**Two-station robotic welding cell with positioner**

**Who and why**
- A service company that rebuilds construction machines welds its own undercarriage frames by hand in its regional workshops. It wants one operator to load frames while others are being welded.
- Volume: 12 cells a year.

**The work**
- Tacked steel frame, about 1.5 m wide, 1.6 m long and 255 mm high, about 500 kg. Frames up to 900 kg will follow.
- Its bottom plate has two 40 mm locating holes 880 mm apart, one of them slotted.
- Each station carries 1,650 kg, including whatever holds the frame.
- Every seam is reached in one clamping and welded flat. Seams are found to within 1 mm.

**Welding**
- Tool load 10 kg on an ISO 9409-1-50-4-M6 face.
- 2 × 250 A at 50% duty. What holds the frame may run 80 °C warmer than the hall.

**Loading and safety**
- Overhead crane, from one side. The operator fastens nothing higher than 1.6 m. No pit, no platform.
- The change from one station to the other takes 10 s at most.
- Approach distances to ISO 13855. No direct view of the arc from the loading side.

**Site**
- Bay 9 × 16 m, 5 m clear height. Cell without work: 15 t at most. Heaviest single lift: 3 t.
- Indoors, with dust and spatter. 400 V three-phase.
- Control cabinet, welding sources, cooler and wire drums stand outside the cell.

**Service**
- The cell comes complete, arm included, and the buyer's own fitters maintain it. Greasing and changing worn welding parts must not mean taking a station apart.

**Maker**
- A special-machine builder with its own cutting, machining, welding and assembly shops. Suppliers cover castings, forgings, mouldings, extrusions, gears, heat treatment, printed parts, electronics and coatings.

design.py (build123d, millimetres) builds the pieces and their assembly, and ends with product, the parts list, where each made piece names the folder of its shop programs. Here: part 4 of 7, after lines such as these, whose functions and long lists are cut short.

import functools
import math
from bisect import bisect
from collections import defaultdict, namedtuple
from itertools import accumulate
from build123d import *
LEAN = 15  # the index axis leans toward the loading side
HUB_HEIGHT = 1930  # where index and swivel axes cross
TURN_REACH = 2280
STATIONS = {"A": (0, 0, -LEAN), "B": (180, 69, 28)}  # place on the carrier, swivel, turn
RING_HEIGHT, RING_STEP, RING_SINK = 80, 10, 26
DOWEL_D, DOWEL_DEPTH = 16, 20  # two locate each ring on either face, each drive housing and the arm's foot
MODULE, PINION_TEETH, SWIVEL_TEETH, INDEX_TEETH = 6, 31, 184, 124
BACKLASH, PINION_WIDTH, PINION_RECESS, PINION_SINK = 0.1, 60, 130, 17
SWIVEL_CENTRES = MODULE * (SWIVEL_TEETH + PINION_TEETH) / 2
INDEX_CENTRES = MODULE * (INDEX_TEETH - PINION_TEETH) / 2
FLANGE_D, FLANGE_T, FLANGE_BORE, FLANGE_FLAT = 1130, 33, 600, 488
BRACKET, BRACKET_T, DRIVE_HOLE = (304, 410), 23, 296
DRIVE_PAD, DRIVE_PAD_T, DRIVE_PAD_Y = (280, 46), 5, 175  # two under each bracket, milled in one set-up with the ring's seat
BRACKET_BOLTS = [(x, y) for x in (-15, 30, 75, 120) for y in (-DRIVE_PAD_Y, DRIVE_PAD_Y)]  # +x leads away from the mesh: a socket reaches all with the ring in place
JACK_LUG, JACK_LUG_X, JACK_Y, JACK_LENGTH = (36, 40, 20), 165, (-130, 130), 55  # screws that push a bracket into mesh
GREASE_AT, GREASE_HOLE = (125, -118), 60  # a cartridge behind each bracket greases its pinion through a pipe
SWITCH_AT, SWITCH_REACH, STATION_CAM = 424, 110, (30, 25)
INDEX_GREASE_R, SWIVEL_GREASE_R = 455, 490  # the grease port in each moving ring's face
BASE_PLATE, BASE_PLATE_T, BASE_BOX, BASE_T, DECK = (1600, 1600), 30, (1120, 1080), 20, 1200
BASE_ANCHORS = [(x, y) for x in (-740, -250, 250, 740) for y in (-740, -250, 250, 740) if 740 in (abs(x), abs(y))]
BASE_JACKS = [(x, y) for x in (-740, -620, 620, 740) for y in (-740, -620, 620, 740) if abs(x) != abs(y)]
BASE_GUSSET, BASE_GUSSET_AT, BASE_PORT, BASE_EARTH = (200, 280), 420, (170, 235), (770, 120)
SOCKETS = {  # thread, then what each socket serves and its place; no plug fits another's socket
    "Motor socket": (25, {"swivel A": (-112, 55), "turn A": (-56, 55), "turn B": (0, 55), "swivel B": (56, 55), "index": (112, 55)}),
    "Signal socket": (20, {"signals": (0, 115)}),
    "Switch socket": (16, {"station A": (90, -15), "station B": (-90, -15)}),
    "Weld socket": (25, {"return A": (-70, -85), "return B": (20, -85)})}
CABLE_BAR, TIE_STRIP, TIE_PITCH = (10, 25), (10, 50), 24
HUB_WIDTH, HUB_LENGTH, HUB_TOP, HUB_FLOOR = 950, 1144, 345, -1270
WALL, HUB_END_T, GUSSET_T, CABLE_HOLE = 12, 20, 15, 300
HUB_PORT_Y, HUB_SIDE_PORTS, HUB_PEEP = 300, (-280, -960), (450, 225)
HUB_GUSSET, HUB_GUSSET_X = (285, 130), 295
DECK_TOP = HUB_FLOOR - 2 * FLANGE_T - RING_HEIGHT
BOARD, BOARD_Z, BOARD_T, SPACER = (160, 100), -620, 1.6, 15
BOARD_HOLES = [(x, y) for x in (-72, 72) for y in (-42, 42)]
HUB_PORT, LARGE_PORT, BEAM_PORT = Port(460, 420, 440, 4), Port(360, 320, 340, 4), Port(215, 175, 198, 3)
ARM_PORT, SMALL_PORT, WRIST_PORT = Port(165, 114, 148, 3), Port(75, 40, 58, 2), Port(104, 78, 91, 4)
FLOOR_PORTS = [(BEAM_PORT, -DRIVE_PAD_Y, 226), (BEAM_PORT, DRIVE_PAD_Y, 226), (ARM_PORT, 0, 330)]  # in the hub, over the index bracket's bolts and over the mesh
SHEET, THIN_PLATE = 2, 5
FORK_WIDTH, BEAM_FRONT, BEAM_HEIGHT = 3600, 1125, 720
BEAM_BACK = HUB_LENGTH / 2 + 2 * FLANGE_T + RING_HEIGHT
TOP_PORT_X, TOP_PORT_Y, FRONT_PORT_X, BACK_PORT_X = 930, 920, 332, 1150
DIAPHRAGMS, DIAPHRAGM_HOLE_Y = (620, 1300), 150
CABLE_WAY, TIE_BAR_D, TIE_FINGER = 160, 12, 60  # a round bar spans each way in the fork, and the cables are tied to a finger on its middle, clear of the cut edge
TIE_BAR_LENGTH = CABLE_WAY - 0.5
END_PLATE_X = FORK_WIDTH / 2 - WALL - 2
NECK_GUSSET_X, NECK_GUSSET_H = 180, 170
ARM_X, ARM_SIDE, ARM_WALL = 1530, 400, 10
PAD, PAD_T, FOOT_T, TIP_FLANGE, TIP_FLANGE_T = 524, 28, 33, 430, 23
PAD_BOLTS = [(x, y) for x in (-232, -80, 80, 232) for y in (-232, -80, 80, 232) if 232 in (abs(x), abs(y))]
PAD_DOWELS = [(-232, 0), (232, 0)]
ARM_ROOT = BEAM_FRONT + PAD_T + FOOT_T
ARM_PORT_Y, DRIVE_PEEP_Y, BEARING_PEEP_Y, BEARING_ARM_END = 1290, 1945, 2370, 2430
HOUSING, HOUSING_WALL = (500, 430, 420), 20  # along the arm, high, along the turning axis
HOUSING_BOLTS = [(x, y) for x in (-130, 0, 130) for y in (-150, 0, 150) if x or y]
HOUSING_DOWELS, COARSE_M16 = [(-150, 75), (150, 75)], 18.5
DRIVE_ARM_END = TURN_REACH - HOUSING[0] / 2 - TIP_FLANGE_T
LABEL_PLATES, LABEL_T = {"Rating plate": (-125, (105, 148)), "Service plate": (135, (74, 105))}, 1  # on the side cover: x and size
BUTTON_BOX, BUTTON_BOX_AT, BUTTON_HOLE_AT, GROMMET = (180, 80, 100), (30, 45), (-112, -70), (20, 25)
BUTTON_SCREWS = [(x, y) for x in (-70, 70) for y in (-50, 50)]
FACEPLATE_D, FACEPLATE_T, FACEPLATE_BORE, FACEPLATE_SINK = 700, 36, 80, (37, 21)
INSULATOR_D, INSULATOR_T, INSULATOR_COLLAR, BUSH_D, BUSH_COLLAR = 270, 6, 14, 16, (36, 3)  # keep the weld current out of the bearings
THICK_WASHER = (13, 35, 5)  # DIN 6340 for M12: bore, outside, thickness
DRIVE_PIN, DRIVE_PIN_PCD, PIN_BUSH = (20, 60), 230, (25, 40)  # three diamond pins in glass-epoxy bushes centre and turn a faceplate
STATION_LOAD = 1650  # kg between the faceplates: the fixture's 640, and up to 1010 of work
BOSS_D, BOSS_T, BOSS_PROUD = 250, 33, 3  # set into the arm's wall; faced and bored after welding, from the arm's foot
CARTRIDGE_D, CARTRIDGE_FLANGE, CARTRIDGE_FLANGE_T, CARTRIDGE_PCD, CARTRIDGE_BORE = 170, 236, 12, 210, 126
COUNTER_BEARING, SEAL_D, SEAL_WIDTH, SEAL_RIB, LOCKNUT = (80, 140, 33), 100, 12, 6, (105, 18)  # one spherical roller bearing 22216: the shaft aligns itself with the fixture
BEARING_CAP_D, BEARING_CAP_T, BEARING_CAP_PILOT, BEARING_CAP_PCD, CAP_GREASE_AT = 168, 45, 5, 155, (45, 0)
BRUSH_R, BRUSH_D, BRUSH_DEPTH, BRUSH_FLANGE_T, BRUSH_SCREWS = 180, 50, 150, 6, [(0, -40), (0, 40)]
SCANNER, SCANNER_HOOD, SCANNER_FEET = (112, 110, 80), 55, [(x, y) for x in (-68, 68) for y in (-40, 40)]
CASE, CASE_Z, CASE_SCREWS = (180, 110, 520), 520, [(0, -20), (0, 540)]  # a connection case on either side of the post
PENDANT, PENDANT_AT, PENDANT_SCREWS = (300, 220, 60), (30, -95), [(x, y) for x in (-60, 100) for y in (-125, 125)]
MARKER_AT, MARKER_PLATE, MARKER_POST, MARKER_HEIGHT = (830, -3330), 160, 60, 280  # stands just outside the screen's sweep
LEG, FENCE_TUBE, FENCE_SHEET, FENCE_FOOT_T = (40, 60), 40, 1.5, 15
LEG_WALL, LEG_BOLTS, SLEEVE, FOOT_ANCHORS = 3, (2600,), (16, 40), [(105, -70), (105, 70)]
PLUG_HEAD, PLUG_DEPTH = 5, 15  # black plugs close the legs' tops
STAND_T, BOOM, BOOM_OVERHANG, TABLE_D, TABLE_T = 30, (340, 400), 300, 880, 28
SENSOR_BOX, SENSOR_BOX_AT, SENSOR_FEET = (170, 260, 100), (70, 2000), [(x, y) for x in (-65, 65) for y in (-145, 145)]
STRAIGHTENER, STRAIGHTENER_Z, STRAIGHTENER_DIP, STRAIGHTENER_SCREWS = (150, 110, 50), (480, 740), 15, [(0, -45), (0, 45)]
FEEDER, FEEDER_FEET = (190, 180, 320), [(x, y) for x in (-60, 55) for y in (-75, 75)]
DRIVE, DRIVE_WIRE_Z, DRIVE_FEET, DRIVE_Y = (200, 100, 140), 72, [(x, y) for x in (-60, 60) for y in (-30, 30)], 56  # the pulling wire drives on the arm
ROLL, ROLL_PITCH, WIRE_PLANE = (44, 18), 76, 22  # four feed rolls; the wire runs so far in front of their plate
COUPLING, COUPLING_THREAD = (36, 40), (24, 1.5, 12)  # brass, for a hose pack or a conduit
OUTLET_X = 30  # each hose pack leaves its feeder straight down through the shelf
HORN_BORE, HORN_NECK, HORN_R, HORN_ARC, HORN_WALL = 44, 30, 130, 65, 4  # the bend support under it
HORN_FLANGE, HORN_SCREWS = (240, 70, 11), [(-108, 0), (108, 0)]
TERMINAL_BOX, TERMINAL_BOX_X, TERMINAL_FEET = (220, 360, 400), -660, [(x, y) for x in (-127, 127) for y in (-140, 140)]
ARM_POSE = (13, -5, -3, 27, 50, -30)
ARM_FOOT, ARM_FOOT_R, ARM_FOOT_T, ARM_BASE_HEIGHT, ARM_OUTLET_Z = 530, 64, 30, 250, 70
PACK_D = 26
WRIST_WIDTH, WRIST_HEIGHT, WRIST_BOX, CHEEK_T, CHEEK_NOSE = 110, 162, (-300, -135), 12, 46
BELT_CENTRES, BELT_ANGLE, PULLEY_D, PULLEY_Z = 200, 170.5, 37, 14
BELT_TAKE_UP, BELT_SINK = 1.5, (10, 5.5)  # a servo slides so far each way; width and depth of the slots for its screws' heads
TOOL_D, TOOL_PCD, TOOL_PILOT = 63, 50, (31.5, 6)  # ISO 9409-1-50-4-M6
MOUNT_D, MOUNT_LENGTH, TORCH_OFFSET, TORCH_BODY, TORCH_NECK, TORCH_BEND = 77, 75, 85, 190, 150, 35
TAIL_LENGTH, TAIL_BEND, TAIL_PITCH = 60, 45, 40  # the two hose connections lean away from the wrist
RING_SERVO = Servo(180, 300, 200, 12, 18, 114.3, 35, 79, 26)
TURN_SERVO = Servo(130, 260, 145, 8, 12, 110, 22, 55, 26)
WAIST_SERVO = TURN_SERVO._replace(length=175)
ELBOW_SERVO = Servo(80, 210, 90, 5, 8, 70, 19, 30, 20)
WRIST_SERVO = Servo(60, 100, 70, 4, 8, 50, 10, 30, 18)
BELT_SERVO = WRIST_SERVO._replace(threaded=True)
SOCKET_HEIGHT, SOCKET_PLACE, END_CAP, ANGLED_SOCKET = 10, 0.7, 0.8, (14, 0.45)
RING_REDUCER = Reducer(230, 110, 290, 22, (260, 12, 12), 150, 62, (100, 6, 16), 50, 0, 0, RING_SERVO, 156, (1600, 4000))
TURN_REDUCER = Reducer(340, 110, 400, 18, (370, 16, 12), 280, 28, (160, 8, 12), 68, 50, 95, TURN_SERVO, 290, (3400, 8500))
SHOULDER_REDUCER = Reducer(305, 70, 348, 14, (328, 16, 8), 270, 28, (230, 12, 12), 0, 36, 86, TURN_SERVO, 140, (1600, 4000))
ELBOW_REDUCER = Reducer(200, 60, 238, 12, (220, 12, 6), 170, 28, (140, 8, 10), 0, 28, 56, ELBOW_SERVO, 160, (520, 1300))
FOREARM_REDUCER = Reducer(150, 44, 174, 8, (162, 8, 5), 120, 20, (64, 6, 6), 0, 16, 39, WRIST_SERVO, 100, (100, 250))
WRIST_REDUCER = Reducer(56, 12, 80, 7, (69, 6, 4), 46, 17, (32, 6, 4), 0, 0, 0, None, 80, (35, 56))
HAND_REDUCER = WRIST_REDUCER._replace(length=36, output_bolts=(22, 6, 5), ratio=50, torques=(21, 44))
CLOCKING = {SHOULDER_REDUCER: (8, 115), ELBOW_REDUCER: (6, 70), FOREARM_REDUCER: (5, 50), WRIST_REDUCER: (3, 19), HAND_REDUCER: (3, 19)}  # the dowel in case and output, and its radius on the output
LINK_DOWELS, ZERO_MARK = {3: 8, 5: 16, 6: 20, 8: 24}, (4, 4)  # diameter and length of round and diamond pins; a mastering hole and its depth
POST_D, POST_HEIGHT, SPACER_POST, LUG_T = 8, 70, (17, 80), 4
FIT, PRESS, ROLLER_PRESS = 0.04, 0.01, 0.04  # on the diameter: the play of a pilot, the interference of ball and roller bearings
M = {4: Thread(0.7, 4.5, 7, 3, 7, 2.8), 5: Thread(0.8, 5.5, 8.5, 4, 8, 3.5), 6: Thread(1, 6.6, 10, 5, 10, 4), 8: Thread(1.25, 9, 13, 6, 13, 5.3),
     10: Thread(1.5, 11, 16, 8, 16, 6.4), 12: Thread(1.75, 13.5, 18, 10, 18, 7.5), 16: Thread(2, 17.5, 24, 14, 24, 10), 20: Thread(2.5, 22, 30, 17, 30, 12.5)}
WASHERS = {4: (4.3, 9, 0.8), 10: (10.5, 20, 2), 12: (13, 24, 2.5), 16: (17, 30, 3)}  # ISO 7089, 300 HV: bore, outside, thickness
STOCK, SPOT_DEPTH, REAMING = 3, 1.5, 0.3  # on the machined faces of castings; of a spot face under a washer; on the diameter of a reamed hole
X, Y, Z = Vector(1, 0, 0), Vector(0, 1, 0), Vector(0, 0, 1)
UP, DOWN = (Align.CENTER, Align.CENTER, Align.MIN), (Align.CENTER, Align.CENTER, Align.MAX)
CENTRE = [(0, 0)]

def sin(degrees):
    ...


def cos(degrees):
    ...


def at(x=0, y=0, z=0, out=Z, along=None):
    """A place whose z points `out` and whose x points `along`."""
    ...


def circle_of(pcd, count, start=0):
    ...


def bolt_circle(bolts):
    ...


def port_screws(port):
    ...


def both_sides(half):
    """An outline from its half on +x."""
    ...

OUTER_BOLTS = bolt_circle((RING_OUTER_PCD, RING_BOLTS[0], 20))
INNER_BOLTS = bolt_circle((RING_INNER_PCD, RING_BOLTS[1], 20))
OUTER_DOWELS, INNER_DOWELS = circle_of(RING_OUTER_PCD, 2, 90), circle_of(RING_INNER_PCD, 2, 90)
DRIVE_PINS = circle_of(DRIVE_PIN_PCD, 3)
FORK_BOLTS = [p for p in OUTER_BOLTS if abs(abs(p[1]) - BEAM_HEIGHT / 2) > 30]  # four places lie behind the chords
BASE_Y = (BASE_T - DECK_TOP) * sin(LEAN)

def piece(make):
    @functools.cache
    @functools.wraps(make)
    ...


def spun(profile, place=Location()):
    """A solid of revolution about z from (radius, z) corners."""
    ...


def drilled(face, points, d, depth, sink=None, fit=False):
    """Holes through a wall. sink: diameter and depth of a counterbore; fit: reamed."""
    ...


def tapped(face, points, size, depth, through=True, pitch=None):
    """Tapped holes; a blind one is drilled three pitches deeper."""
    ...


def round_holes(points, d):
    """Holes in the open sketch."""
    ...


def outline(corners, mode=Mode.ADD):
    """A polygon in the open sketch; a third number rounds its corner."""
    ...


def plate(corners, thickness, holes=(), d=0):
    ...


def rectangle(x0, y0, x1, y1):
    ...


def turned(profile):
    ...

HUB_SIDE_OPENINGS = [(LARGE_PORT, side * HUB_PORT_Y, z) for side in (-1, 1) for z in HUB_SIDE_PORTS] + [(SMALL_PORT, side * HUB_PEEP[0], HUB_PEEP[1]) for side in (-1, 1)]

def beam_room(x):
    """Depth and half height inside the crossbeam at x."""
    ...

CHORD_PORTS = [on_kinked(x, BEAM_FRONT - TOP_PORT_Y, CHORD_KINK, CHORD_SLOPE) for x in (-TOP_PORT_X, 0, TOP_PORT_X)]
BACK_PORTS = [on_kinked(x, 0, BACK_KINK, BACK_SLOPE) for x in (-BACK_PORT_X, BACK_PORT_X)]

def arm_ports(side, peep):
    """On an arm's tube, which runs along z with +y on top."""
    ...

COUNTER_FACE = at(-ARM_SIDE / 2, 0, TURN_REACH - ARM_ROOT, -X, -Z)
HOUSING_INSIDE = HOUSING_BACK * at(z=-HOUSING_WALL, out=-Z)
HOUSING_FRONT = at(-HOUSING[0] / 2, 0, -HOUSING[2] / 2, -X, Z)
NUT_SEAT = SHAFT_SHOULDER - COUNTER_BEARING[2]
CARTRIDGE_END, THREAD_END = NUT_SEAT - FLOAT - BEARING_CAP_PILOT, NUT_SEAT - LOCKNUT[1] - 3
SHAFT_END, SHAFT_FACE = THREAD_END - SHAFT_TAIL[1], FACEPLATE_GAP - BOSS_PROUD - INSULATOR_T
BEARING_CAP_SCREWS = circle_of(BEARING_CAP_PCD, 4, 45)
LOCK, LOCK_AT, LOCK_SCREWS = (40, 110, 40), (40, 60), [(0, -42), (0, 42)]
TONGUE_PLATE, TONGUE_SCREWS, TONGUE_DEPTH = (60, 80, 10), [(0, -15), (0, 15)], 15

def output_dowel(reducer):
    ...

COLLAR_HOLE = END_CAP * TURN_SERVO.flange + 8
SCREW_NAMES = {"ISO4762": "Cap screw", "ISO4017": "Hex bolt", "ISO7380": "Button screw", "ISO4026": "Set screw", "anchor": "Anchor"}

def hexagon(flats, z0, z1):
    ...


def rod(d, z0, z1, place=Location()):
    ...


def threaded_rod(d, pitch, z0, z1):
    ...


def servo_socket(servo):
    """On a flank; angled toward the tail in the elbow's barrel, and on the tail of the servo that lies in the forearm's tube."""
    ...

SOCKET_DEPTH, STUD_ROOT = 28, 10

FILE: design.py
@piece
def make_leg_sleeve():
    return turned(rectangle(5.25, 0, SLEEVE[0] / 2, SLEEVE[1]))


def tube_plug(w, h):
    with BuildPart() as part:
        with BuildSketch():
            RectangleRounded(w, h, 2 * LEG_WALL)
        extrude(amount=PLUG_HEAD)
        chamfer(part.edges().group_by(Axis.Z)[-1], 1.5)
        with BuildSketch():
            RectangleRounded(w - 2 * LEG_WALL, h - 2 * LEG_WALL, LEG_WALL)
            Rectangle(w - 4 * LEG_WALL, h - 4 * LEG_WALL, mode=Mode.SUBTRACT)
        extrude(amount=-PLUG_DEPTH)
    return part.part


@piece
def make_leg_plug():
    return tube_plug(*LEG)


@piece
def make_marker_plug():
    return tube_plug(MARKER_POST, MARKER_POST)


def label_plate(name):
    _, size = LABEL_PLATES[name]
    with BuildPart() as part:
        with BuildSketch():
            RectangleRounded(*size, 4)
        extrude(amount=LABEL_T)
    return part.part


@piece
def make_rating_plate():
    return label_plate("Rating plate")


@piece
def make_service_plate():
    return label_plate("Service plate")


@piece
def make_grommet():
    bore, seat = GROMMET[0] / 2, (GROMMET[1] + 0.4) / 2
    return turned([(bore, -HOUSING_WALL - 4), (seat - 1, -HOUSING_WALL - 4), (seat + 0.8, -HOUSING_WALL), (seat, -HOUSING_WALL), (seat, 0), (seat + 3, 0), (seat + 3, 3, 2), (bore, 3, 2)])


@piece
def make_servo_collar():
    """Seals the shoulder's cover round the servo's end cap."""
    bore, seat = (END_CAP * TURN_SERVO.flange - 0.6) / 2, (COLLAR_HOLE + 0.4) / 2
    return turned([(bore, -3), (seat - 1, -3), (seat + 0.8, 0), (seat, 0), (seat, SHEET), (seat + 5, SHEET), (seat + 5, SHEET + 3, 2), (bore, SHEET + 3, 2)])


@piece
def make_spacer_post():
    with BuildPart() as part:
        add(hexagon(SPACER_POST[0], 0, SPACER_POST[1]))
        threaded_rod(10, 1.5, -12, 0)
        tapped(at(z=SPACER_POST[1]), CENTRE, 10, 20, through=False)
    return part.part


@piece
def make_tie_post():
    with BuildPart() as part:
        add([hexagon(POST_D, 0, 5), rod(POST_D - 1, 0, POST_HEIGHT)])
        threaded_rod(5, 0.8, -8, 0)
    return part.part


PULLEY_WIDTH, BELT_WIDTH, BELT_T = 17, 9, 2.5


@piece
def make_wrist_pulley():
    r = PULLEY_D / 2
    with BuildPart() as part:
        add(turned([(0, 0), (r + 3, 0), (r + 3, 1), (r, 1), (r, BELT_WIDTH + 1.5), (r + 3, BELT_WIDTH + 1.5), (r + 3, BELT_WIDTH + 2.5),
                    (11, BELT_WIDTH + 2.5), (11, PULLEY_WIDTH), (0, PULLEY_WIDTH)]))
        add(rod(WRIST_SERVO.shaft, 0, PULLEY_WIDTH), mode=Mode.SUBTRACT)
        tapped(at(11, 0, PULLEY_WIDTH - 3, X), CENTRE, 4, 7)
    return part.part


@piece
def make_wrist_belt():
    with BuildPart() as part:
        with BuildSketch():
            with Locations((BELT_CENTRES / 2, 0)):
                SlotCenterToCenter(BELT_CENTRES, PULLEY_D + 2 * BELT_T)
                SlotCenterToCenter(BELT_CENTRES, PULLEY_D, mode=Mode.SUBTRACT)
        extrude(amount=BELT_WIDTH)
    return part.part


MOUNT_SOCKET, TORCH_SOCKET = (at(0, -MOUNT_D / 2 - 8, z, -Y) for z in (30, 5))  # opposite the hose packs


@piece
def make_collision_mount():
    with BuildPart() as part:
        Cylinder(MOUNT_D / 2, MOUNT_LENGTH, align=UP)
        chamfer(part.edges().filter_by(GeomType.CIRCLE), 3)
        add([rod(TOOL_PILOT[0] - FIT, 1 - TOOL_PILOT[1], 0), rod(8, -10, 0, MOUNT_SOCKET)])
        drilled(at(out=-Z), [(TOOL_PCD / 2, 0)], 6 + FIT, 7)
        drilled(at(z=MOUNT_LENGTH), circle_of(TOOL_PCD, 4, 45), M[6].clear, MOUNT_LENGTH, sink=(11, MOUNT_LENGTH - 10))
        tapped(at(z=MOUNT_LENGTH), circle_of(TOOL_PCD, 4), 6, 14, through=False)
    return part.part


TORCH_TAIL = Pos(0, TORCH_OFFSET, -15) * Rot(180 + TAIL_BEND, 0, 0)
TORCH_TAILS = [TORCH_TAIL * Pos(side * TAIL_PITCH / 2, 0, TAIL_LENGTH) for side in (-1, 1)]


@piece
def make_torch():
    """Holder, body, swan neck and one gas nozzle round two wires, whose tips lie by the flange's axis."""
    neck = Pos(0, TORCH_OFFSET, TORCH_BODY) * Rot(TORCH_BEND, 0, 0)
    with BuildPart() as part:
        with BuildSketch():
            Circle(MOUNT_D / 2)
            outline(rectangle(-20, 0, 20, TORCH_OFFSET))
            round_holes(circle_of(TOOL_PCD, 4), M[6].clear)
        extrude(amount=10)
        with BuildSketch(Plane.XY.offset(-30)):
            with Locations((0, TORCH_OFFSET)):
                SlotCenterToCenter(TAIL_PITCH, TAIL_PITCH)
        extrude(amount=120)
        add([rod(16, 0, TORCH_BODY, Pos(0, TORCH_OFFSET)), *(rod(PACK_D + 6, -TAIL_LENGTH, 0, tail) for tail in TORCH_TAILS), rod(8, -10, 0, TORCH_SOCKET)])
        with Locations(neck):
            Sphere(16.5)
        add(spun([(0, 0), (16, 0), (16, 60), (20, 64), (20, 105), (14, TORCH_NECK - 20), (0, TORCH_NECK - 20)], neck))
        add([rod(1.2, TORCH_NECK - 20, TORCH_NECK, neck * Pos(x, 0)) for x in (-5, 5)])
    return part.part


@piece
def make_bend_support():
    """Hangs under the shelf along z; a hose pack that is pulled aside lies on its flare."""
    def flare(radius, angle):
        return HORN_BORE / 2 + HORN_R - radius * cos(angle), HORN_NECK + radius * sin(angle)

    with BuildPart() as part:
        with BuildSketch():
            RectangleRounded(*HORN_FLANGE[:2], 20)
            round_holes(CENTRE, HORN_BORE)
            round_holes(HORN_SCREWS, M[6].clear)
        extrude(amount=HORN_FLANGE[2])
        with BuildSketch(Plane.XZ):
            with BuildLine():
                inner, outer = [ThreePointArc(*(flare(r, HORN_ARC * k / 2) for k in range(3))) for r in (HORN_R, HORN_R - HORN_WALL)]
                Line(inner @ 1, outer @ 1)
                Polyline(inner @ 0, (HORN_BORE / 2, 0), (HORN_BORE / 2 + HORN_WALL, 0), outer @ 0)
            make_face()
        revolve(axis=Axis.Z)
    return part.part


def feed_rolls(place, length):
    """Four rolls under one pressure arm, between two guide blocks that are `length` apart outside. The wire runs along x; z = 0 is their plate's face."""
    (d, wide), (size, pitch, deep) = ROLL, COUPLING_THREAD
    for x in (-ROLL_PITCH / 2, ROLL_PITCH / 2):
        for y in (-d / 2 - 0.5, d / 2 + 0.5):
            add(spun([(0, 0), (9, 0), (9, WIRE_PLANE - wide / 2), (d / 2, WIRE_PLANE - wide / 2), (d / 2, WIRE_PLANE + wide / 2), (8, WIRE_PLANE + wide / 2), (8, 38), (0, 38)], place * Pos(x, y)))
    add(place * plate([(-70, d + 4, 5), (70, d + 4, 5), (50, d + 22, 8), (-50, d + 22, 8)], 2 * WIRE_PLANE - 8))
    add(rod(6, -length / 2, length / 2, place * at(z=WIRE_PLANE, out=X)))
    for side in (-1, 1):
        with Locations(place * Pos(side * (length / 2 - 12), 0)):
            Box(24, 44, 2 * WIRE_PLANE, align=UP)
        tapped(place * at(side * length / 2, 0, WIRE_PLANE, X * side), CENTRE, size, deep + 2, through=False, pitch=pitch)


def knob_seat(place):
    """On the pressure arm."""
    return place * at(0, ROLL[0] + 13, 2 * WIRE_PLANE - 8)


FEEDER_ROLLS = at(OUTLET_X - WIRE_PLANE, 0, FEEDER[2] / 2, X, -Z)
FEEDER_INLET, FEEDER_SOCKET = at(-FEEDER[0] / 2 - 30, -68, 150, -X), at(-FEEDER[0] / 2, -68, 280)  # the supply pack's central connector, and the seam sensor's socket


@piece
def make_wire_feeder():
    """An open frame: the rolls face forward and feed downward; the gear motor and the connection strip stand behind them."""
    (length, width, high), face = FEEDER, OUTLET_X - WIRE_PLANE
    with BuildPart() as part:
        add(plate(rectangle(-length / 2 - 15, -width / 2, length / 2 - 25, width / 2), 6, FEEDER_FEET, M[8].clear))
        with BuildSketch(Plane.YZ.offset(face)):
            outline(both_sides([(width / 2 - 10, 0), (width / 2 - 10, high - 80, 20), (26, high, 6)]))
        extrude(amount=-10)
        with BuildSketch(Plane.XZ.offset(68)):
            outline([(-length / 2 - 15, 0), (-length / 2 + 15, 0), (-length / 2 + 15, 270, 6), (-length / 2 - 15, 270, 6)])
        extrude(amount=20, both=True)
        with Locations((face - 10, 8, high / 2)):
            Box(80, 100, 130, align=(Align.MAX, Align.CENTER, Align.CENTER))
        add(spun([(0, 0), (38, 0), (38, 130), (32, 138), (24, 138), (24, 170), (0, 170)], at(face - 52, 8, high / 2 + 60)))
        add([rod(COUPLING[0], -15, 0, FEEDER_INLET), rod(12, -10, 0, FEEDER_SOCKET)])
        feed_rolls(FEEDER_ROLLS, high)
        tapped(knob_seat(FEEDER_ROLLS), CENTRE, 8, 14, through=False)
    return part.part


DRIVE_ROLLS = at(0, 0, DRIVE_WIRE_Z, -Y)


@piece
def make_wire_drive():
    """Pulls the wire along +x; current, gas, water and its own leads pass from one hose pack to the next inside it."""
    length, width, high = DRIVE
    with BuildPart() as part:
        add(plate([(*p, 8) for p in rectangle(-length / 2 + 10, -width / 2 + 5, length / 2 - 10, width / 2 - 5)], 16))
        with BuildSketch(Plane.XZ):
            outline(both_sides([(length / 2, 16), (length / 2, high - 40, 10), (length / 2 - 40, high, 10)]))
        extrude(amount=-8)
        with Locations((45, 8, 16)):
            Box(70, width / 2 - 8, 96, align=(Align.CENTER, Align.MIN, Align.MIN))
        add(spun([(0, 0), (24, 0), (24, 100), (18, 106), (0, 106)], at(12, width / 2 - 22, 60, -X)))
        feed_rolls(DRIVE_ROLLS, length)
        tapped(at(0, 12 - WIRE_PLANE, DRIVE_WIRE_Z + ROLL[0] + 22), CENTRE, 8, 12, through=False)
        tapped(at(out=-Z), DRIVE_FEET, 6, 10, through=False)
    return part.part


@piece
def make_pressure_knob():
    with BuildPart() as part:
        add(turned([(0, 0), (9, 0), (9, 14), (30, 20, 3), (30, 38, 6), (0, 40)]))
        threaded_rod(8, 1.25, -10, 0)
    return part.part


@piece
def make_coupling():
    (d, length), (size, pitch, deep) = COUPLING, COUPLING_THREAD
    with BuildPart() as part:
        add([hexagon(d, 0, 14), rod(d - 4, 0, length)])
        threaded_rod(size, pitch, -deep, 0)
    return part.part


STRAIGHTENER_WAY = Rot(0, 0, -STRAIGHTENER_DIP) * Pos(0, 0, STRAIGHTENER[2] / 2 + 5)


@piece
def make_wire_straightener():
    """Five rolls in a shut body, with two setting screws; the wire dips along +x."""
    (length, wide, high), (size, pitch, deep) = STRAIGHTENER, COUPLING_THREAD
    with BuildPart() as part:
        with BuildSketch():
            RectangleRounded(length, wide, 14, rotation=-STRAIGHTENER_DIP)
        extrude(amount=high)
        chamfer(part.edges().group_by(Axis.Z)[-1], 4)
        add([rod(20, 0, 22, STRAIGHTENER_WAY * at(x, wide / 2, 0, Y)) for x in (-30, 30)])
        drilled(at(z=high), STRAIGHTENER_SCREWS, M[5].clear, high, sink=(10, high - 10))
        tapped(STRAIGHTENER_WAY * at(-length / 2, out=-X), CENTRE, size, deep + 2, through=False, pitch=pitch)
    return part.part


SENSOR_SOCKET = at(-SENSOR_BOX[0] / 2 - 10, 0, SENSOR_BOX[2] / 2, -X)


@piece
def make_sensor_box():
    length, high, deep = SENSOR_BOX
    with BuildPart() as part:
        Box(length, high, deep, align=UP)
        chamfer(part.edges().group_by(Axis.Z)[-1], 6)
        add([plate(rectangle(5 - length / 2, -high / 2 - 28, length / 2 - 5, high / 2 + 28), 4, SENSOR_FEET, M[6].clear), rod(12, -10, 0, SENSOR_SOCKET)])
    return part.part


CASE_INLET, CASE_OUTLET = at(-50, CASE[2] + 10, CASE[1] / 2, Y), at(50, -10, CASE[1] / 2, -Y)


@piece
def make_connection_case():
    """Its back lies on z = 0, and +y is up."""
    wide, deep, high = CASE
    with BuildPart() as part:
        with Locations((0, high / 2)):
            Box(wide, high, deep, align=UP)
        chamfer(part.edges().group_by(Axis.Z)[-1], 5)
        add([plate(rectangle(-25, -35, 25, high + 35), 4, CASE_SCREWS, M[6].clear), *(rod(16, -10, 0, place) for place in (CASE_INLET, CASE_OUTLET))])
    return part.part


PENDANT_SOCKET, PENDANT_STOP = at(-100, -PENDANT[1] / 2 - 10, PENDANT[2] / 2 + 5, -Y), at(-110, 70, PENDANT[2] + 3)


@piece
def make_teach_pendant():
    """In its holder, with a screen and a field of keys; +y is up."""
    wide, high, deep = PENDANT
    with BuildPart() as part:
        with BuildSketch(Plane.XY.offset(3)):
            RectangleRounded(wide, high, 45)
        extrude(amount=deep)
        chamfer(part.edges().group_by(Axis.Z)[-1], 8)
        with BuildSketch(Plane.XY.offset(deep + 3)):
            outline(rectangle(-75, -30, 110, 90))
            outline(rectangle(-75, -90, 110, -45))
        extrude(amount=-3, mode=Mode.SUBTRACT)
        add([plate(rectangle(-115, -high / 2 - 30, 115, high / 2 + 30), 3, PENDANT_SCREWS, M[5].clear), rod(16, -12, 0, PENDANT_SOCKET)])
        tapped(PENDANT_STOP, CENTRE, 22, 16, through=False, pitch=1)
    return part.part


TERMINAL_SOCKETS = {"main motors": (-60, 18), "signals": (0, 10), "wrist motors": (60, 32)}  # y and poles of the inserts
TERMINAL_BUTTONS = at(80, TERMINAL_BOX[1] / 2 + 10, 50, Y)


def terminal_socket(y):
    return at(TERMINAL_BOX[0] / 2 + 20, y, ARM_OUTLET_Z + TABLE_T, X, Z)


@piece
def make_terminal_box():
    with BuildPart() as part:
        Box(*TERMINAL_BOX, align=UP)
        chamfer(part.edges().group_by(Axis.Z)[-1], 6)
        add(plate(rectangle(-143, -160, 143, 160), 6, TERMINAL_FEET, M[8].clear))
        for y, _ in TERMINAL_SOCKETS.values():
            with Locations(terminal_socket(y), at(y, TERMINAL_BOX[1] / 2 + 20, TERMINAL_BOX[2] / 2, Y, Z)):
                Box(82, 44, 20, align=DOWN)
        add(rod(12, -10, 0, TERMINAL_BUTTONS))
    return part.part


HINGE_D, HINGE_LENGTH = 20, 70


def hinge_half(side, leaf):
    Cylinder(HINGE_D / 2, HINGE_LENGTH, align=UP if side > 0 else DOWN)
    with Locations((side * leaf / 2, HINGE_D / 2 + FENCE_SHEET - 2.5, 0)):
        Box(leaf, 5, HINGE_LENGTH, align=UP if side > 0 else DOWN)


@piece
def make_hinge_pin():
    with BuildPart() as part:
        hinge_half(-1, 40)
        Cylinder(6, 50, align=UP)
    return part.part


@piece
def make_hinge_socket():
    with BuildPart() as part:
        hinge_half(1, 24)
        Cylinder(6.05, 52, align=UP, mode=Mode.SUBTRACT)
    return part.part


@piece
def make_door_handle():
    with BuildPart() as part:
        with BuildSketch(Plane.YZ):
            outline(both_sides([(50, 30, 6), (50, 0), (70, 0), (70, 45, 16)]))
        extrude(amount=10, both=True)
        tapped(at(out=-Z), [(0, -60), (0, 60)], 5, 12, through=False)
    return part.part


@piece
def make_guard_lock():
    with BuildPart() as part:
        Box(*LOCK, align=UP)
        Box(24, 10, 26, align=UP, mode=Mode.SUBTRACT)
        drilled(at(z=LOCK[2]), LOCK_SCREWS, M[5].clear, LOCK[2], sink=(11, LOCK[2] - 5))
    return part.part


@piece
def make_lock_tongue():
    with BuildPart() as part:
        add(plate(rectangle(-12, -23, 12, 23), 3, TONGUE_SCREWS, M[5].clear))
        Box(15, 3, TONGUE_DEPTH + 24, align=UP)
        with Locations((0, 0, TONGUE_DEPTH + 15)):
            Box(8, 3, 10, mode=Mode.SUBTRACT)
    return part.part


SCANNER_SOCKET = at(0, SCANNER[1] / 2 + 10, 30, Y)


@piece
def make_area_scanner():
    """Looks along -y over 275 degrees, 110 above the floor: under the screen's sweep, which comes down to 143."""
    wide, deep, high = SCANNER
    with BuildPart() as part:
        with BuildSketch():
            outline(both_sides([(wide / 2, -deep / 2, 45), (wide / 2, deep / 2, 6)]))
        extrude(amount=high)
        add(plate(rectangle(-wide / 2 - 22, -50, wide / 2 + 22, 50), 3, SCANNER_FEET, M[5].clear))
        add([spun([(0, 0), (38, 0), (50, SCANNER_HOOD - 10), (50, SCANNER_HOOD), (0, SCANNER_HOOD)], at(z=high)), rod(12, -10, 0, SCANNER_SOCKET)])
    return part.part


# =====================================================================================================================
# The cell, put together in the fitter's order. Screws in drives, bearings and moving links are of class 10.9 or better and go in with threadlocker.
# On aluminium those from M10 up have hard washers on machined seats, and smaller ones are tightened as class 8.8.

PLACES, BODIES = defaultdict(list), defaultdict(list, frame=[])
ORDER, JOINS, JOINTS, COUPLES, DRIVES, TOOLS, STOPS, MOUNTED = [], [], [], [], [], [], [], []
MARKS = {}  # sockets and cable ties: the copy, and a place whose z is the cable's way


def arm_pose(*angles):
    return {f"axis {k}": angle - now for k, (angle, now) in enumerate(zip(angles, ARM_POSE), 1) if angle is not None}


# The controller's interlocks: what has to move first, so that a joint is free over its whole range.
PARKED, TORCH_UP = arm_pose(-122, 20, -60), arm_pose(None, -20, -55)
FORK_LEVEL = {"swivel B": STATIONS["B"][1], "turn B": STATIONS["A"][2] - STATIONS["B"][2]}
FIRST = {"index": PARKED | FORK_LEVEL, "swivel A": PARKED | FORK_LEVEL | {"index": 180}, "swivel B": PARKED, "turn B": PARKED,
         "axis 1": arm_pose(None, -8, -78), "axis 2": arm_pose(-80, None, -67, 0, -75), "axis 3": arm_pose(-90, 10), "axis 4": TORCH_UP, "axis 5": arm_pose(None, -20, -55, None, None, 90), "axis 6": TORCH_UP}
SEAM = [arm_pose(15.8, 50.7, -67.4, 54, 92.8, 62), arm_pose(17.3, 48.1, -68.3, 42.4, 87.8, 42), arm_pose(20.1, 43.6, -65.7, 29.5, 82.5, 26)]  # taught points on the fillet round the work's boss


def point(place, x=0, y=0, z=0):
    return [round(v, 3) for v in (place * Pos(x, y, z)).position]


def way(place, direction=Z):
    return [round(v, 6) for v in (place * Pos(direction)).position - place.position]

class Fitter:
    """Puts copies on one body, in one frame, and keeps the steps."""

    def __init__(self, frame, body, steps):
        self.frame, self.body, self.steps = frame, body, steps

    def on(self, place=Location(), body=None):
        return Fitter(self.frame * place, body or self.body, self.steps)

    def aside(self, place=Location(), body=None):
        return Fitter(self.frame * place, body or self.body, [])

    def copy(self, name, place=Location(), body=None):
        PLACES[name].append(self.frame * place)
        BODIES[body or self.body].append(copy := f"{name}-{len(PLACES[name])}")
        return copy

    def step(self, copies, side, travel=100, then=()):
        """then: further moves on the way out."""
        moves = {"path": [way(self.frame, move) for move in (side * travel, *then)]} if then else {"from": way(self.frame, side), "travel": travel}
        self.steps.append({"put": list(copies), **moves})
        return copies

    def put(self, name, place=Location(), side=None, travel=100, to=(), by="weld", via=()):
        """One copy, from `side` or else along its own z, joined to others. via: points on its way out of a box."""
        copy, side = self.copy(name, place), side or Vector(way(place))
        stops = [place.position + side * travel, *map(Vector, via)]
        self.step([copy], side, travel, [b - a for a, b in zip(stops, stops[1:])])
        JOINS.extend([copy, other, by] for other in to)
        return copy

    def screws(self, kind, size, length, face, points, travel=None, then=(), via=None, washers=False):
        """A pattern of screws in one step, or with `via` one by one."""
        name, travel = f"{SCREW_NAMES[kind]} M{size}x{length}", travel or length + 5
        if washers:
            self.step([self.copy(f"Washer M{size}", face * Pos(*p)) for p in points], Vector(way(face)), travel, then)
            face = face * Pos(0, 0, WASHERS[size][2])
        if via is not None:
            return [self.put(name, face * Pos(*p), travel=travel, via=via) for p in points]
        return self.step([self.copy(name, face * Pos(*p)) for p in points], Vector(way(face)), travel, then)

    def dowels(self, seat, face, points, travel=50, name="Joint dowel", length=2 * DOWEL_DEPTH, about=None):
        """Pressed into the copy `seat`, with half their length above `face`. about: the point that diamond pins keep the piece from turning round."""
        turns = [math.degrees(math.atan2(y - about[1], x - about[0])) if about else 0 for x, y in points]
        pins = self.step([self.copy(name, face * Pos(*p, -length / 2) * Rot(0, 0, turn)) for p, turn in zip(points, turns)], Vector(way(face)), travel)
        JOINS.extend([pin, seat, "press"] for pin in pins)

    def link_dowels(self, seat, face, points, d):
        """One round dowel, or else the pilot, locates the piece, and a diamond pin clocks it."""
        length, first = LINK_DOWELS[d], points[:-1]
        if first:
            self.dowels(seat, face, first, 20, f"Dowel {d}x{length}", length)
        self.dowels(seat, face, points[-1:], 20, f"Diamond pin {d}x{length}", length, about=(first or CENTRE)[0])

    def anchor(self, foot, *screws, **way_in):
        MOUNTED.extend([foot, *self.screws("anchor", *screws, **way_in)])

    def fit(self, group, name, side, travel=300, then=()):
        ORDER.append({"group": name, "steps": group.steps})
        self.step(["@" + name], side, travel, then)

    def cover(self, port, face, name=None, thickness=SHEET):
        copy = self.put(name or COVERS[port], face, travel=60)
        self.screws("ISO7380", 5, 10, face * Pos(0, 0, thickness), port_screws(port))
        return copy

    def hinge(self, name, on, moves, limits=None):
        JOINTS.append({"name": name, "type": "hinge", "on": on, "moves": moves, "at": point(self.frame), "axis": way(self.frame),
                       **({"range": list(limits)} if limits else {}), **({"after": FIRST[name]} if name in FIRST else {})})

    def mark(self, name, copy, place):
        MARKS[name] = (copy, self.frame * place)


COVERS = {HUB_PORT: "Hub port cover", LARGE_PORT: "Large port cover", BEAM_PORT: "Beam port cover", ARM_PORT: "Arm port cover", SMALL_PORT: "Small port cover"}
SERVOS = {RING_SERVO: ("Ring servo", 12), TURN_SERVO: ("Turn servo", 14.3), WAIST_SERVO: ("Waist servo", 9.5), ELBOW_SERVO: ("Elbow servo", 4), WRIST_SERVO: ("Wrist servo", 0.64),
          BELT_SERVO: ("Belt servo", 0.64)}  # rated N m
REDUCERS = {RING_REDUCER: "Ring reducer", TURN_REDUCER: "Turn reducer", SHOULDER_REDUCER: "Shoulder reducer", ELBOW_REDUCER: "Elbow reducer",
            FOREARM_REDUCER: "Forearm reducer", WRIST_REDUCER: "Wrist reducer", HAND_REDUCER: "Hand reducer"}
EFFICIENCY, OVERLOAD = 0.8, 2.5


def fit_reducer(seat, reducer, joint, driven, turned_by=0, side=Z, inlet=None, inlet_body=None, sense=1):
    """A reducer in its seat, with the hinge and the ratio of its input and the pins in its output. Gives the fitter on the output's face."""
    name, rotor = REDUCERS[reducer], inlet_body or joint + " rotor"
    inlet = inlet or Pos(reducer.offset, 0)
    case, output, crank = seat.step([seat.copy(name + " case"), seat.copy(name + " output", Rot(0, 0, turned_by), driven), seat.copy(name + " input", inlet, rotor)], side, reducer.length + 100)
    seat.on(inlet).hinge(rotor, seat.body, rotor)
    COUPLES.append({"follows": rotor, "drive": joint, "ratio": sense * reducer.ratio, "between": [crank, output], "unit": True})
    face = seat.on(Rot(0, 0, turned_by) * Pos(0, 0, reducer.height), driven)
    if reducer in CLOCKING and reducer not in (WRIST_REDUCER, HAND_REDUCER):  # no anvil reaches behind these two outputs
        face.link_dowels(output, at(), *output_dowel(reducer))
    if reducer is TURN_REDUCER:
        face.dowels(output, at(), DRIVE_PINS, name="Drive pin", length=DRIVE_PIN[1], about=(0, 0))
    return face


def screw_reducer(seat, reducer, travel=None, then=()):
    size = reducer.bolts[2]
    face = at(out=-Z) if reducer is RING_REDUCER else at(z=reducer.flange_t)
    seat.screws("ISO4762", size, {4: 16, 5: 20, 6: 25, 8: 30, 12: 40}[size], face, bolt_circle(reducer.bolts), travel or 8 * size, then)


def fit_servo(flange, servo, joint, reducer, speed, turned_by=0, gearing=1):
    """A servo on its flange, as the drive of a joint: it is rated by the weaker of motor and reducer."""
    name, torque = SERVOS[servo]
    pair = flange.step([flange.copy(name + " stator", Rot(0, 0, turned_by)), flange.copy(name + " rotor", body=joint + " rotor")], -Z, servo.length + servo.reach)
    face = at(z=CHEEK_T - BELT_SINK[1]) if servo.threaded else at(z=-servo.plate, out=-Z)
    flange.screws("ISO4762", servo.screw, {4: 16, 5: 16, 8: 25, 12: 40}[servo.screw], face, circle_of(servo.pcd, 4, 45), washers=servo.threaded)
    rated, peak = (int(gearing * min(k * torque * reducer.ratio * EFFICIENCY, most)) for k, most in zip((1, OVERLOAD), reducer.torques))
    DRIVES.append({"joint": joint, "by": pair, "rated": rated, "peak": peak, "speed": speed, "brake": True})
    flange.mark(joint, pair[0], Rot(0, 0, turned_by) * servo_socket(servo))


def behind(reducer):
    return Pos(reducer.offset, 0, -reducer.length)


DRIVE_SEATS = {"Index": at(INDEX_CENTRES, along=-X), "Swivel": at(SWIVEL_CENTRES)}  # on a wall whose z is the ring's axis


def weld_drive_seat(wall, kind, to):
    seat = wall.on(DRIVE_SEATS[kind])
    for y in (-DRIVE_PAD_Y, DRIVE_PAD_Y):
        seat.put("Drive pad", at(y=y), to=[to])
    for y in JACK_Y:
        seat.put("Jack lug", at(JACK_LUG_X, y, JACK_LUG[0] / 2, X, Z), Z, to=[to])


def fit_ring_drive(wall, joint, kind, driven, angle, limit, speed):
    """Drive and slewing ring on a wall whose z is the axis; the pinion lies on +x. Two bolts keep the bracket until it is jacked into mesh with the dowelled ring."""
    ratio, bolts, standing, moving = ((INDEX_TEETH / PINION_TEETH, OUTER_BOLTS, OUTER_DOWELS, INNER_DOWELS) if kind == "Index" else
                                      (-SWIVEL_TEETH / PINION_TEETH, INNER_BOLTS, INNER_DOWELS, OUTER_DOWELS))
    wall.on(Pos(0, 0, FLANGE_T + RING_HEIGHT / 2)).hinge(joint, wall.body, driven, (-limit - angle, limit - angle))
    bracket, shaft = wall.on(DRIVE_SEATS[kind] * Pos(0, 0, DRIVE_PAD_T)), joint + " pinion"
    drive = bracket.aside()
    drive.hinge(shaft, wall.body, shaft)
    drive.put("Drive bracket")
    drive.put("Grease pipe", at(*GREASE_AT, BRACKET_T, along=-Vector(*GREASE_AT)))
    drive.put("Lubricator", at(*GREASE_AT, 0, -Z))
    seat = drive.on(Pos(0, 0, -RING_REDUCER.flange_t))
    output = fit_reducer(seat, RING_REDUCER, shaft, shaft, ratio * angle + 180, -Z, inlet_body=joint + " rotor")
    screw_reducer(seat, RING_REDUCER)
    fit_servo(seat.on(behind(RING_REDUCER)), RING_SERVO, joint, RING_REDUCER, speed, 270 * (kind == "Index"), abs(ratio))
    pinion = output.put("Pinion")
    output.screws("ISO4762", 16, 70, at(z=PINION_WIDTH - PINION_SINK), bolt_circle(RING_REDUCER.output_bolts))
    wall.fit(drive, joint + " drive", Z, 500)
    bracket.screws("ISO4017", 16, 45, at(z=BRACKET_T), BRACKET_BOLTS[-2:])
    ring = wall.on(Pos(0, 0, FLANGE_T))
    unit = ring.aside()
    race, gear = unit.step([unit.copy(kind + " ring race"), unit.copy(kind + " ring gear", Rot(0, 0, angle), driven)], Z)
    unit.dowels(race, at(out=-Z), standing)
    unit.on(Rot(0, 0, angle), driven).dowels(gear, at(z=RING_HEIGHT), moving)
    ring.fit(unit, joint + " ring", Z, 150)
    ring.screws("ISO4762", 20, 70, at(z=RING_HEIGHT - RING_STEP - RING_SINK), bolts)
    jacks = [(y, JACK_LUG[0] / 2 - DRIVE_PAD_T) for y in JACK_Y]
    bracket.step([bracket.copy("Nut M10", at(JACK_LUG_X + JACK_LUG[2], *p, X)) for p in jacks], X, 20)
    bracket.screws("ISO4017", 10, JACK_LENGTH, at(BRACKET[0] / 2 + JACK_LENGTH, out=X), jacks)
    bracket.screws("ISO4017", 16, 45, at(z=BRACKET_T), BRACKET_BOLTS[:-2], 150)
    COUPLES.append({"follows": shaft, "drive": joint, "ratio": ratio, "between": [pinion, gear]})


def fit_earth(fitter, name, place):
    fitter.mark(name, *fitter.screws("ISO4017", 10, 16, place * Pos(0, 0, LUG_T / 2), CENTRE), place)


def fit_switch(fitter, name, kind, place):
    fitter.mark(name, fitter.put(kind, place, travel=50), place * at(z=-BASE_T - 12, out=-Z))


def fit_buttons(box, name):
    """A stop button between two push buttons, on a face whose +y is up."""
    box.mark(name, box.put("Button box"), at(-BUTTON_BOX[0] / 2 - 10, 0, BUTTON_BOX[2] / 2, -X))
    box.screws("ISO7380", 5, 10, at(z=3), BUTTON_SCREWS)
    for x, button_name in ((-55, "Push button"), (0, "Stop button"), (55, "Push button")):
        box.put(button_name, at(x, BUTTON_BOX[1] / 2, BUTTON_BOX[2] / 2, Y))


CARRIER = Pos(0, 0, HUB_HEIGHT) * Rot(LEAN, 0, 0)
SWIVEL_WALL = at(y=-HUB_LENGTH / 2, out=-Y, along=-Z)
INDEX_TIES, SWIVEL_TIES, TRUNK_GAP, BRANCH_GAP = (-1505, -330), (420, -990), 20, 14  # along the axes; a bar's distance from its axis
HUB_TIE = (3 * TIE_PITCH, 140)  # x, z: each fork's cables are tied on the hub's far side, beside the other fork's, and twist over 1450


def build_base(cell):
    base, wide, deep = cell.aside(Pos(0, BASE_Y)), BASE_BOX[0] / 2, BASE_BOX[1] / 2
    floor = base.put("Base plate")
    sides = [base.put("Base side", at(x, 0, BASE_PLATE_T, X), Z, to=[floor]) for x in (-wide, wide - BASE_T)]
    walls = [base.put(name, at(0, y, BASE_PLATE_T, -Y), Z, 700, [floor, *sides]) for name, y in (("Base front", BASE_T - deep), ("Base back", deep))]
    for wall, angle, reach in zip(sides + walls, (180, 0, 270, 90), (wide, wide, deep, deep)):
        for y in (-BASE_GUSSET_AT, BASE_GUSSET_AT):
            base.put("Base gusset", Rot(0, 0, angle) * at(reach, y + BASE_T / 2, BASE_PLATE_T, -Y), Z, to=[floor, wall])
    top = Fitter(CARRIER, "frame", base.steps)
    top.mark("index low", top.put("Base cable bar", at(0, TIE_STRIP[0] / 2 - TRUNK_GAP, INDEX_TIES[0], -Y), Z, 300, sides), at(z=INDEX_TIES[0]))
    deck = top.put("Deck", at(z=DECK_TOP - BASE_T, along=Y), to=sides + walls)  # the wedges over front and back are the grooves of their welds
    top = top.on(at(z=DECK_TOP, along=Y))
    top.put("Ring seat", to=[deck])
    weld_drive_seat(top, "Index", deck)
    cell.fit(base, "base", Z)
    cell.anchor(floor, 20, 160, at(0, BASE_Y, BASE_PLATE_T), BASE_ANCHORS)
    cell.screws("ISO4017", 20, 60, at(0, BASE_Y, 60), BASE_JACKS)
    fit_earth(cell.on(Pos(0, BASE_Y)), "Base earth", at(*BASE_EARTH, BASE_PLATE_T))
    deck = cell.on(CARRIER * at(z=DECK_TOP, along=Y))
    fit_ring_drive(deck, "index", "Index", "carrier", 0, 180, 30)
    for station, side in zip(STATIONS, (1, -1)):
        fit_switch(deck, "station " + station, "Station switch", at(side * SWITCH_AT, -side * SWITCH_AT))
    y, z = BASE_Y + BASE_PORT[0], BASE_PLATE_T + BASE_PORT[1]
    panel = cell.on(at(wide, y, z, X))
    panel.cover(LARGE_PORT, at(), "Socket plate", THIN_PLATE)
    for name, (_, places) in SOCKETS.items():
        for use, p in places.items():
            panel.mark(use + " in", panel.put(name, at(*p, THIN_PLATE)), at(*p, THIN_PLATE - (STUD_ROOT if name == "Weld socket" else SOCKET_DEPTH), -Z))
    return [(cell, LARGE_PORT, at(-wide, y, z, -X))]


def build_hub(carrier):
    hub, wide, long = carrier.aside(), HUB_WIDTH / 2, HUB_LENGTH / 2
    halves = [hub.on(Rot(0, 0, angle)) for angle, _, _ in STATIONS.values()]
    floor = hub.put("Hub floor", at(z=HUB_FLOOR, out=-Z))
    sides = [half.put("Hub side", at(wide - WALL, out=X), to=[floor]) for half in halves]
    hub.mark("index high", hub.put("Hub cable bar", at(0, TIE_STRIP[0] / 2 - TRUNK_GAP, INDEX_TIES[1], -Y), -Y, 600, sides), at(z=INDEX_TIES[1]))
    for station, half in zip(STATIONS, halves):
        half.mark("hub " + station, half.put("Hub cable bar", at(0, SWIVEL_TIES[0], HUB_TIE[1] + BRANCH_GAP - TIE_STRIP[0] / 2), Z, 400, sides),
                  at(HUB_TIE[0], SWIVEL_TIES[0], HUB_TIE[1], -Y))
    ends = [half.put("Hub end", at(y=HUB_END_T - long, out=-Y), to=[floor, *sides]) for half in halves]
    top = hub.put("Hub top", at(z=HUB_TOP - WALL), to=sides + ends)
    for half, end in zip(halves, ends):
        flange = half.put("Hub flange", at(y=-long, out=-Y, along=Z), to=[end])
        weld_drive_seat(half.on(SWIVEL_WALL), "Swivel", end)
        for x in (-HUB_GUSSET_X, HUB_GUSSET_X):
            half.put("Hub gusset", at(x - GUSSET_T / 2, -long, HUB_TOP, X), Z, to=[top, flange])
    carrier.fit(hub, "hub", Z)
    hatch, wall = [(0, HUB_PORT_Y, BOARD_Z), (0, HUB_PORT_Y, HUB_TOP + 200)], at(wide - WALL, 0, BOARD_Z, -X, -Y)
    carrier.screws("ISO4762", 20, 70, at(z=HUB_FLOOR), INNER_BOLTS, via=hatch)  # here and in the crossbeams an angle nut runner goes in by the large ports
    carrier.put("Station cam", at(SWITCH_AT, SWITCH_AT, HUB_FLOOR - FLANGE_T, -Z), X)
    carrier.screws("ISO4017", 10, 55, at(z=HUB_FLOOR), [(SWITCH_AT, SWITCH_AT)], via=hatch)
    carrier.put("Lubricator", at(0, -INDEX_GREASE_R, HUB_FLOOR), via=hatch)
    side_port = [(x, HUB_PORT_Y, HUB_SIDE_PORTS[1]) for x in (0, -HUB_WIDTH)]
    for port, x, y in FLOOR_PORTS:
        carrier.put(COVERS[port], at(x, y, HUB_FLOOR), via=side_port)
        carrier.screws("ISO7380", 5, 10, at(x, y, HUB_FLOOR + SHEET), port_screws(port), via=side_port)
    for p in BOARD_HOLES:
        carrier.put("Board spacer", wall * Pos(*p), via=hatch)
    carrier.mark("board", carrier.put("Junction board", wall * at(z=SPACER), via=hatch), wall * at(z=SPACER + BOARD_T))
    carrier.screws("ISO4762", 4, 8, wall * at(z=SPACER + BOARD_T), BOARD_HOLES, via=hatch)
    ports = [(HUB_PORT, at(0, -HUB_PORT_Y, HUB_TOP))] + [(port, at(wide, y, z, X)) for port, y, z in HUB_SIDE_OPENINGS]
    return [(carrier.on(Rot(0, 0, angle)), *port) for angle, _, _ in STATIONS.values() for port in ports]


def weld_tie_bar(fitter, name, cable_way, to):
    """In the middle of a cable way, whose z is the cables' direction; they pass on its +x side."""
    onward = Vector(way(cable_way))
    copy = fitter.put("Tie bar", cable_way * at(y=-TIE_BAR_LENGTH / 2, out=Y), onward, 30, [to])
    finger = fitter.put("Tie finger", cable_way * Pos(0, 0, TIE_BAR_D / 2), onward, 30, [copy])
    fitter.mark(name, finger, cable_way * Pos(TIE_BAR_D / 2, 0, (TIE_BAR_D + TIE_FINGER) / 2))


def build_beam(fork, station):
    beam, inside, high = fork.aside(), WALL - BEAM_FRONT, BEAM_HEIGHT / 2
    front = beam.put("Beam front", at(y=inside, out=-Y))
    chord_places = [Rot(0, angle, 0) * at(0, -BEAM_FRONT, high - WALL) for angle in (180, 0)]
    back_place = at(y=-BEAM_BACK - WALL, out=Y)
    ports = [(BEAM_PORT, chord * place) for chord in chord_places for place in CHORD_PORTS] + [(BEAM_PORT, back_place * place) for place in BACK_PORTS]
    bottom = beam.put("Beam chord", chord_places[0], to=[front])
    webs = []
    for angle in (180, 0):
        across = [Rot(0, angle, 0) * at(x, inside, 0, X) for x in (*DIAPHRAGMS, END_PLATE_X)]
        for name, place in zip(("Inner diaphragm", "Outer diaphragm", "Beam end"), across):
            webs.append(beam.put(name, place, Z, 700, [front, bottom]))
        for k, web in enumerate(webs[-3:-1]):  # both fingers point into the bay that the ports open on
            weld_tie_bar(beam, f"diaphragm {station} {angle} {k}", across[k] * Pos(DIAPHRAGM_HOLE_Y, 0, WALL / 2) * Rot(180 * k, 0, 0), web)
        ports += [(BEAM_PORT, across[2] * Pos(beam_room(END_PLATE_X + WALL)[0] / 2, 0, WALL)), (LARGE_PORT, at(FRONT_PORT_X * cos(angle), -BEAM_FRONT, 0, -Y))]
    beam.mark("beam " + station, beam.put("Beam cable bar", at(0, inside, -BRANCH_GAP, Y, Z), to=[front]), at(y=SWIVEL_TIES[1], out=-Y))
    back = beam.put("Beam back", back_place, to=[bottom, *webs])
    top = beam.put("Beam chord", chord_places[1], to=[front, back, *webs])  # to the diaphragms through the ports beside them
    flange = beam.put("Fork flange", at(y=-BEAM_BACK, out=Y, along=-X), to=[back, top, bottom])
    for angle, chord in ((180, bottom), (0, top)):
        for x in (-NECK_GUSSET_X, NECK_GUSSET_X):
            beam.put("Neck gusset", Rot(0, angle, 0) * at(x + GUSSET_T / 2, -BEAM_BACK, high, -X, -Y), -Y, to=[flange, chord])
    pads = {x: beam.put("Arm pad", at(x, -BEAM_FRONT, 0, -Y), to=[front]) for x in (-ARM_X, ARM_X)}
    fork.fit(beam, "crossbeam " + station, -Y)
    for x, pad in pads.items():
        for p in PAD_DOWELS:
            fork.put("Arm dowel", at(x, -BEAM_FRONT, 0, -Y) * Pos(*p), to=[pad], by="press")
    neck = at(y=-BEAM_BACK, out=-Y)
    for side in (-1, 1):
        fork.screws("ISO4762", 20, 70, neck, [p for p in FORK_BOLTS if side * p[1] > high])
        fork.screws("ISO4762", 20, 70, neck, [p for p in FORK_BOLTS if side * p[0] > 0 and abs(p[1]) < high], 100, via=[(side * FRONT_PORT_X, y, 0) for y in (-TOP_PORT_Y, -ARM_PORT_Y)])
    fork.put("Lubricator", at(0, -BEAM_BACK, SWIVEL_GREASE_R, -Y))
    return [(fork, *port) for port in ports]


def build_fork_arm(fork, station, side):
    """side -1: the arm of the drive; 1: that of the counter bearing."""
    root = at(side * ARM_X, -ARM_ROOT, 0, -Y)
    tube_name, end_name, end, peep = ("Drive arm", "Tip flange", DRIVE_ARM_END, DRIVE_PEEP_Y) if side < 0 else ("Bearing arm", "Arm cap", BEARING_ARM_END, BEARING_PEEP_Y)
    arm = fork.aside(root)
    tube = arm.put(tube_name)
    arm.put("Arm foot", at(out=-Z), to=[tube])
    if side > 0:
        arm.put("Bearing boss", COUNTER_FACE * Pos(0, 0, BOSS_PROUD - BOSS_T), to=[tube])  # welded from both sides, before the cap
    arm.mark(f"{end_name} {station}", tip := arm.put(end_name, at(z=end - ARM_ROOT), to=[tube]), at())
    if side < 0:
        weld_tie_bar(arm, "tip " + station, at(z=end - ARM_ROOT + TIP_FLANGE_T / 2, along=-Y), tip)
    fork.fit(arm, f"{tube_name.lower()} {station}", -Y)
    fork.screws("ISO4017", 20, 60, root, PAD_BOLTS, via=[])
    return [(fork.on(root), *port) for port in arm_ports(side, peep)]


def fit_housing(fork, station):
    """Gives the fitter on its inner face."""
    seat = fork.on(at(HOUSING[2] / 2 - ARM_X, -TURN_REACH, 0, X))
    fork.dowels(MARKS["Tip flange " + station][0], at(-ARM_X, HOUSING[0] / 2 - TURN_REACH, 0, -Y), HOUSING_DOWELS)
    seat.mark("housing " + station, seat.put("Drive housing", side=-X), at())
    screws = seat.screws("ISO4762", 16, 45, HOUSING_INSIDE * Pos(0, 0, -SPOT_DEPTH), HOUSING_BOLTS, HOUSING[0] / 2, [Y * HOUSING[1]], washers=True)
    seat.mark("last housing screw", screws[-1], at())
    return seat


def build_turning_drive(seat, station, angle):
    joint, table = "turn " + station, "table " + station
    seat.hinge(joint, seat.body, table, (-360 - angle, 360 - angle))
    output = fit_reducer(seat, TURN_REDUCER, joint, table, angle)
    screw_reducer(seat, TURN_REDUCER)
    fit_servo(seat.on(behind(TURN_REDUCER)), TURN_SERVO, joint, TURN_REDUCER, 60)
    seat.put("Grommet", HOUSING_FRONT * Pos(*BUTTON_HOLE_AT), to=MARKS["housing " + station][:1], by="press")
    fit_buttons(seat.on(HOUSING_FRONT * Pos(*BUTTON_BOX_AT)), "buttons " + station)
    faceplate = fit_faceplate(output, f"faceplate {station} 180", DRIVE_PINS)
    TOOLS.append({"on": faceplate, "at": point(seat.frame, z=ARM_X - HOUSING[2] / 2), "payload_kg": STATION_LOAD})


def fit_faceplate(hub, name, pins=()):
    """No metal joins it to its hub: it lies on an insulating disc, and its screws and drive pins stand in insulating bushes.
    The pins carry the torque, so the screws get only 30 kN each, which their wide washers spread to 40 MPa on the bushes' collars."""
    bolts, floor = bolt_circle(TURN_REDUCER.output_bolts), INSULATOR_T + FACEPLATE_T - FACEPLATE_SINK[1]
    hub.put("Insulating disc")
    hub.mark(name, faceplate := hub.put("Faceplate", at(z=INSULATOR_T)), at())
    for p in pins:
        hub.put("Pin bush", at(*p), to=[faceplate], by="press")
    hub.step([hub.copy("Insulating bush", at(*p, floor)) for p in bolts], Z)
    hub.step([hub.copy("Thick washer", at(*p, floor + BUSH_COLLAR[1])) for p in bolts], Z)
    hub.screws("ISO4762", 12, 45, at(z=floor + BUSH_COLLAR[1] + THICK_WASHER[2]), bolts, 150)
    return faceplate


def fit_bearing(fitter, name, place, side, inner, outer, travel=100):
    """inner, outer: the body of each ring, and the copy that it is pressed on or into, if any."""
    rings = fitter.step([fitter.copy(f"{name} bearing {ring}", place, body) for ring, (body, _) in (("inner", inner), ("outer", outer))], side, travel)
    JOINS.extend([ring, seat, "press"] for ring, (_, seat) in zip(rings, (inner, outer)) if seat)
    return rings


def build_counter_bearing(fork, station, angle):
    table, wall = "table " + station, fork.on(at(ARM_X, -ARM_ROOT, 0, -Y) * COUNTER_FACE)
    boss = wall.on(at(z=BOSS_PROUD))
    unit = boss.aside()
    cartridge = unit.put("Bearing cartridge")
    unit.put("Shaft seal", at(z=CARTRIDGE_FLANGE_T - SEAL_WIDTH), to=[cartridge], by="press")
    shaft = unit.on(Rot(0, 0, -angle), table).put("Counter shaft", travel=200)
    fit_bearing(unit, "Counter", at(z=NUT_SEAT), -Z, (table, shaft), (fork.body, None))  # slid on hot
    unit.on(body=table).put("Locknut", at(z=NUT_SEAT, out=-Z))
    back = at(z=CARTRIDGE_END - BEARING_CAP_T, out=-Z)
    unit.put("Bearing cap", at(z=CARTRIDGE_END), -Z)
    unit.screws("ISO4762", 6, 55, back, BEARING_CAP_SCREWS)
    unit.put("Lubricator", back * Pos(*CAP_GREASE_AT))
    boss.fit(unit, "counter bearing " + station, Z)
    boss.screws("ISO4762", 10, 30, at(z=CARTRIDGE_FLANGE_T), circle_of(CARTRIDGE_PCD, 8), 150)
    fit_faceplate(boss.on(Rot(0, 0, 180 - angle) * Pos(0, 0, SHAFT_FACE), table), f"faceplate {station} 0")
    brush = wall.on(Pos(BRUSH_R, 0))
    holder, _ = brush.step([brush.copy("Brush holder"), brush.copy("Weld brush")], -Z, ARM_SIDE + 60)
    brush.screws("ISO4762", 6, 16, at(z=-ARM_WALL - BRUSH_FLANGE_T, out=-Z), BRUSH_SCREWS, ARM_SIDE + 20)
    brush.mark("brush " + station, holder, at(z=-BRUSH_DEPTH, out=-Z))
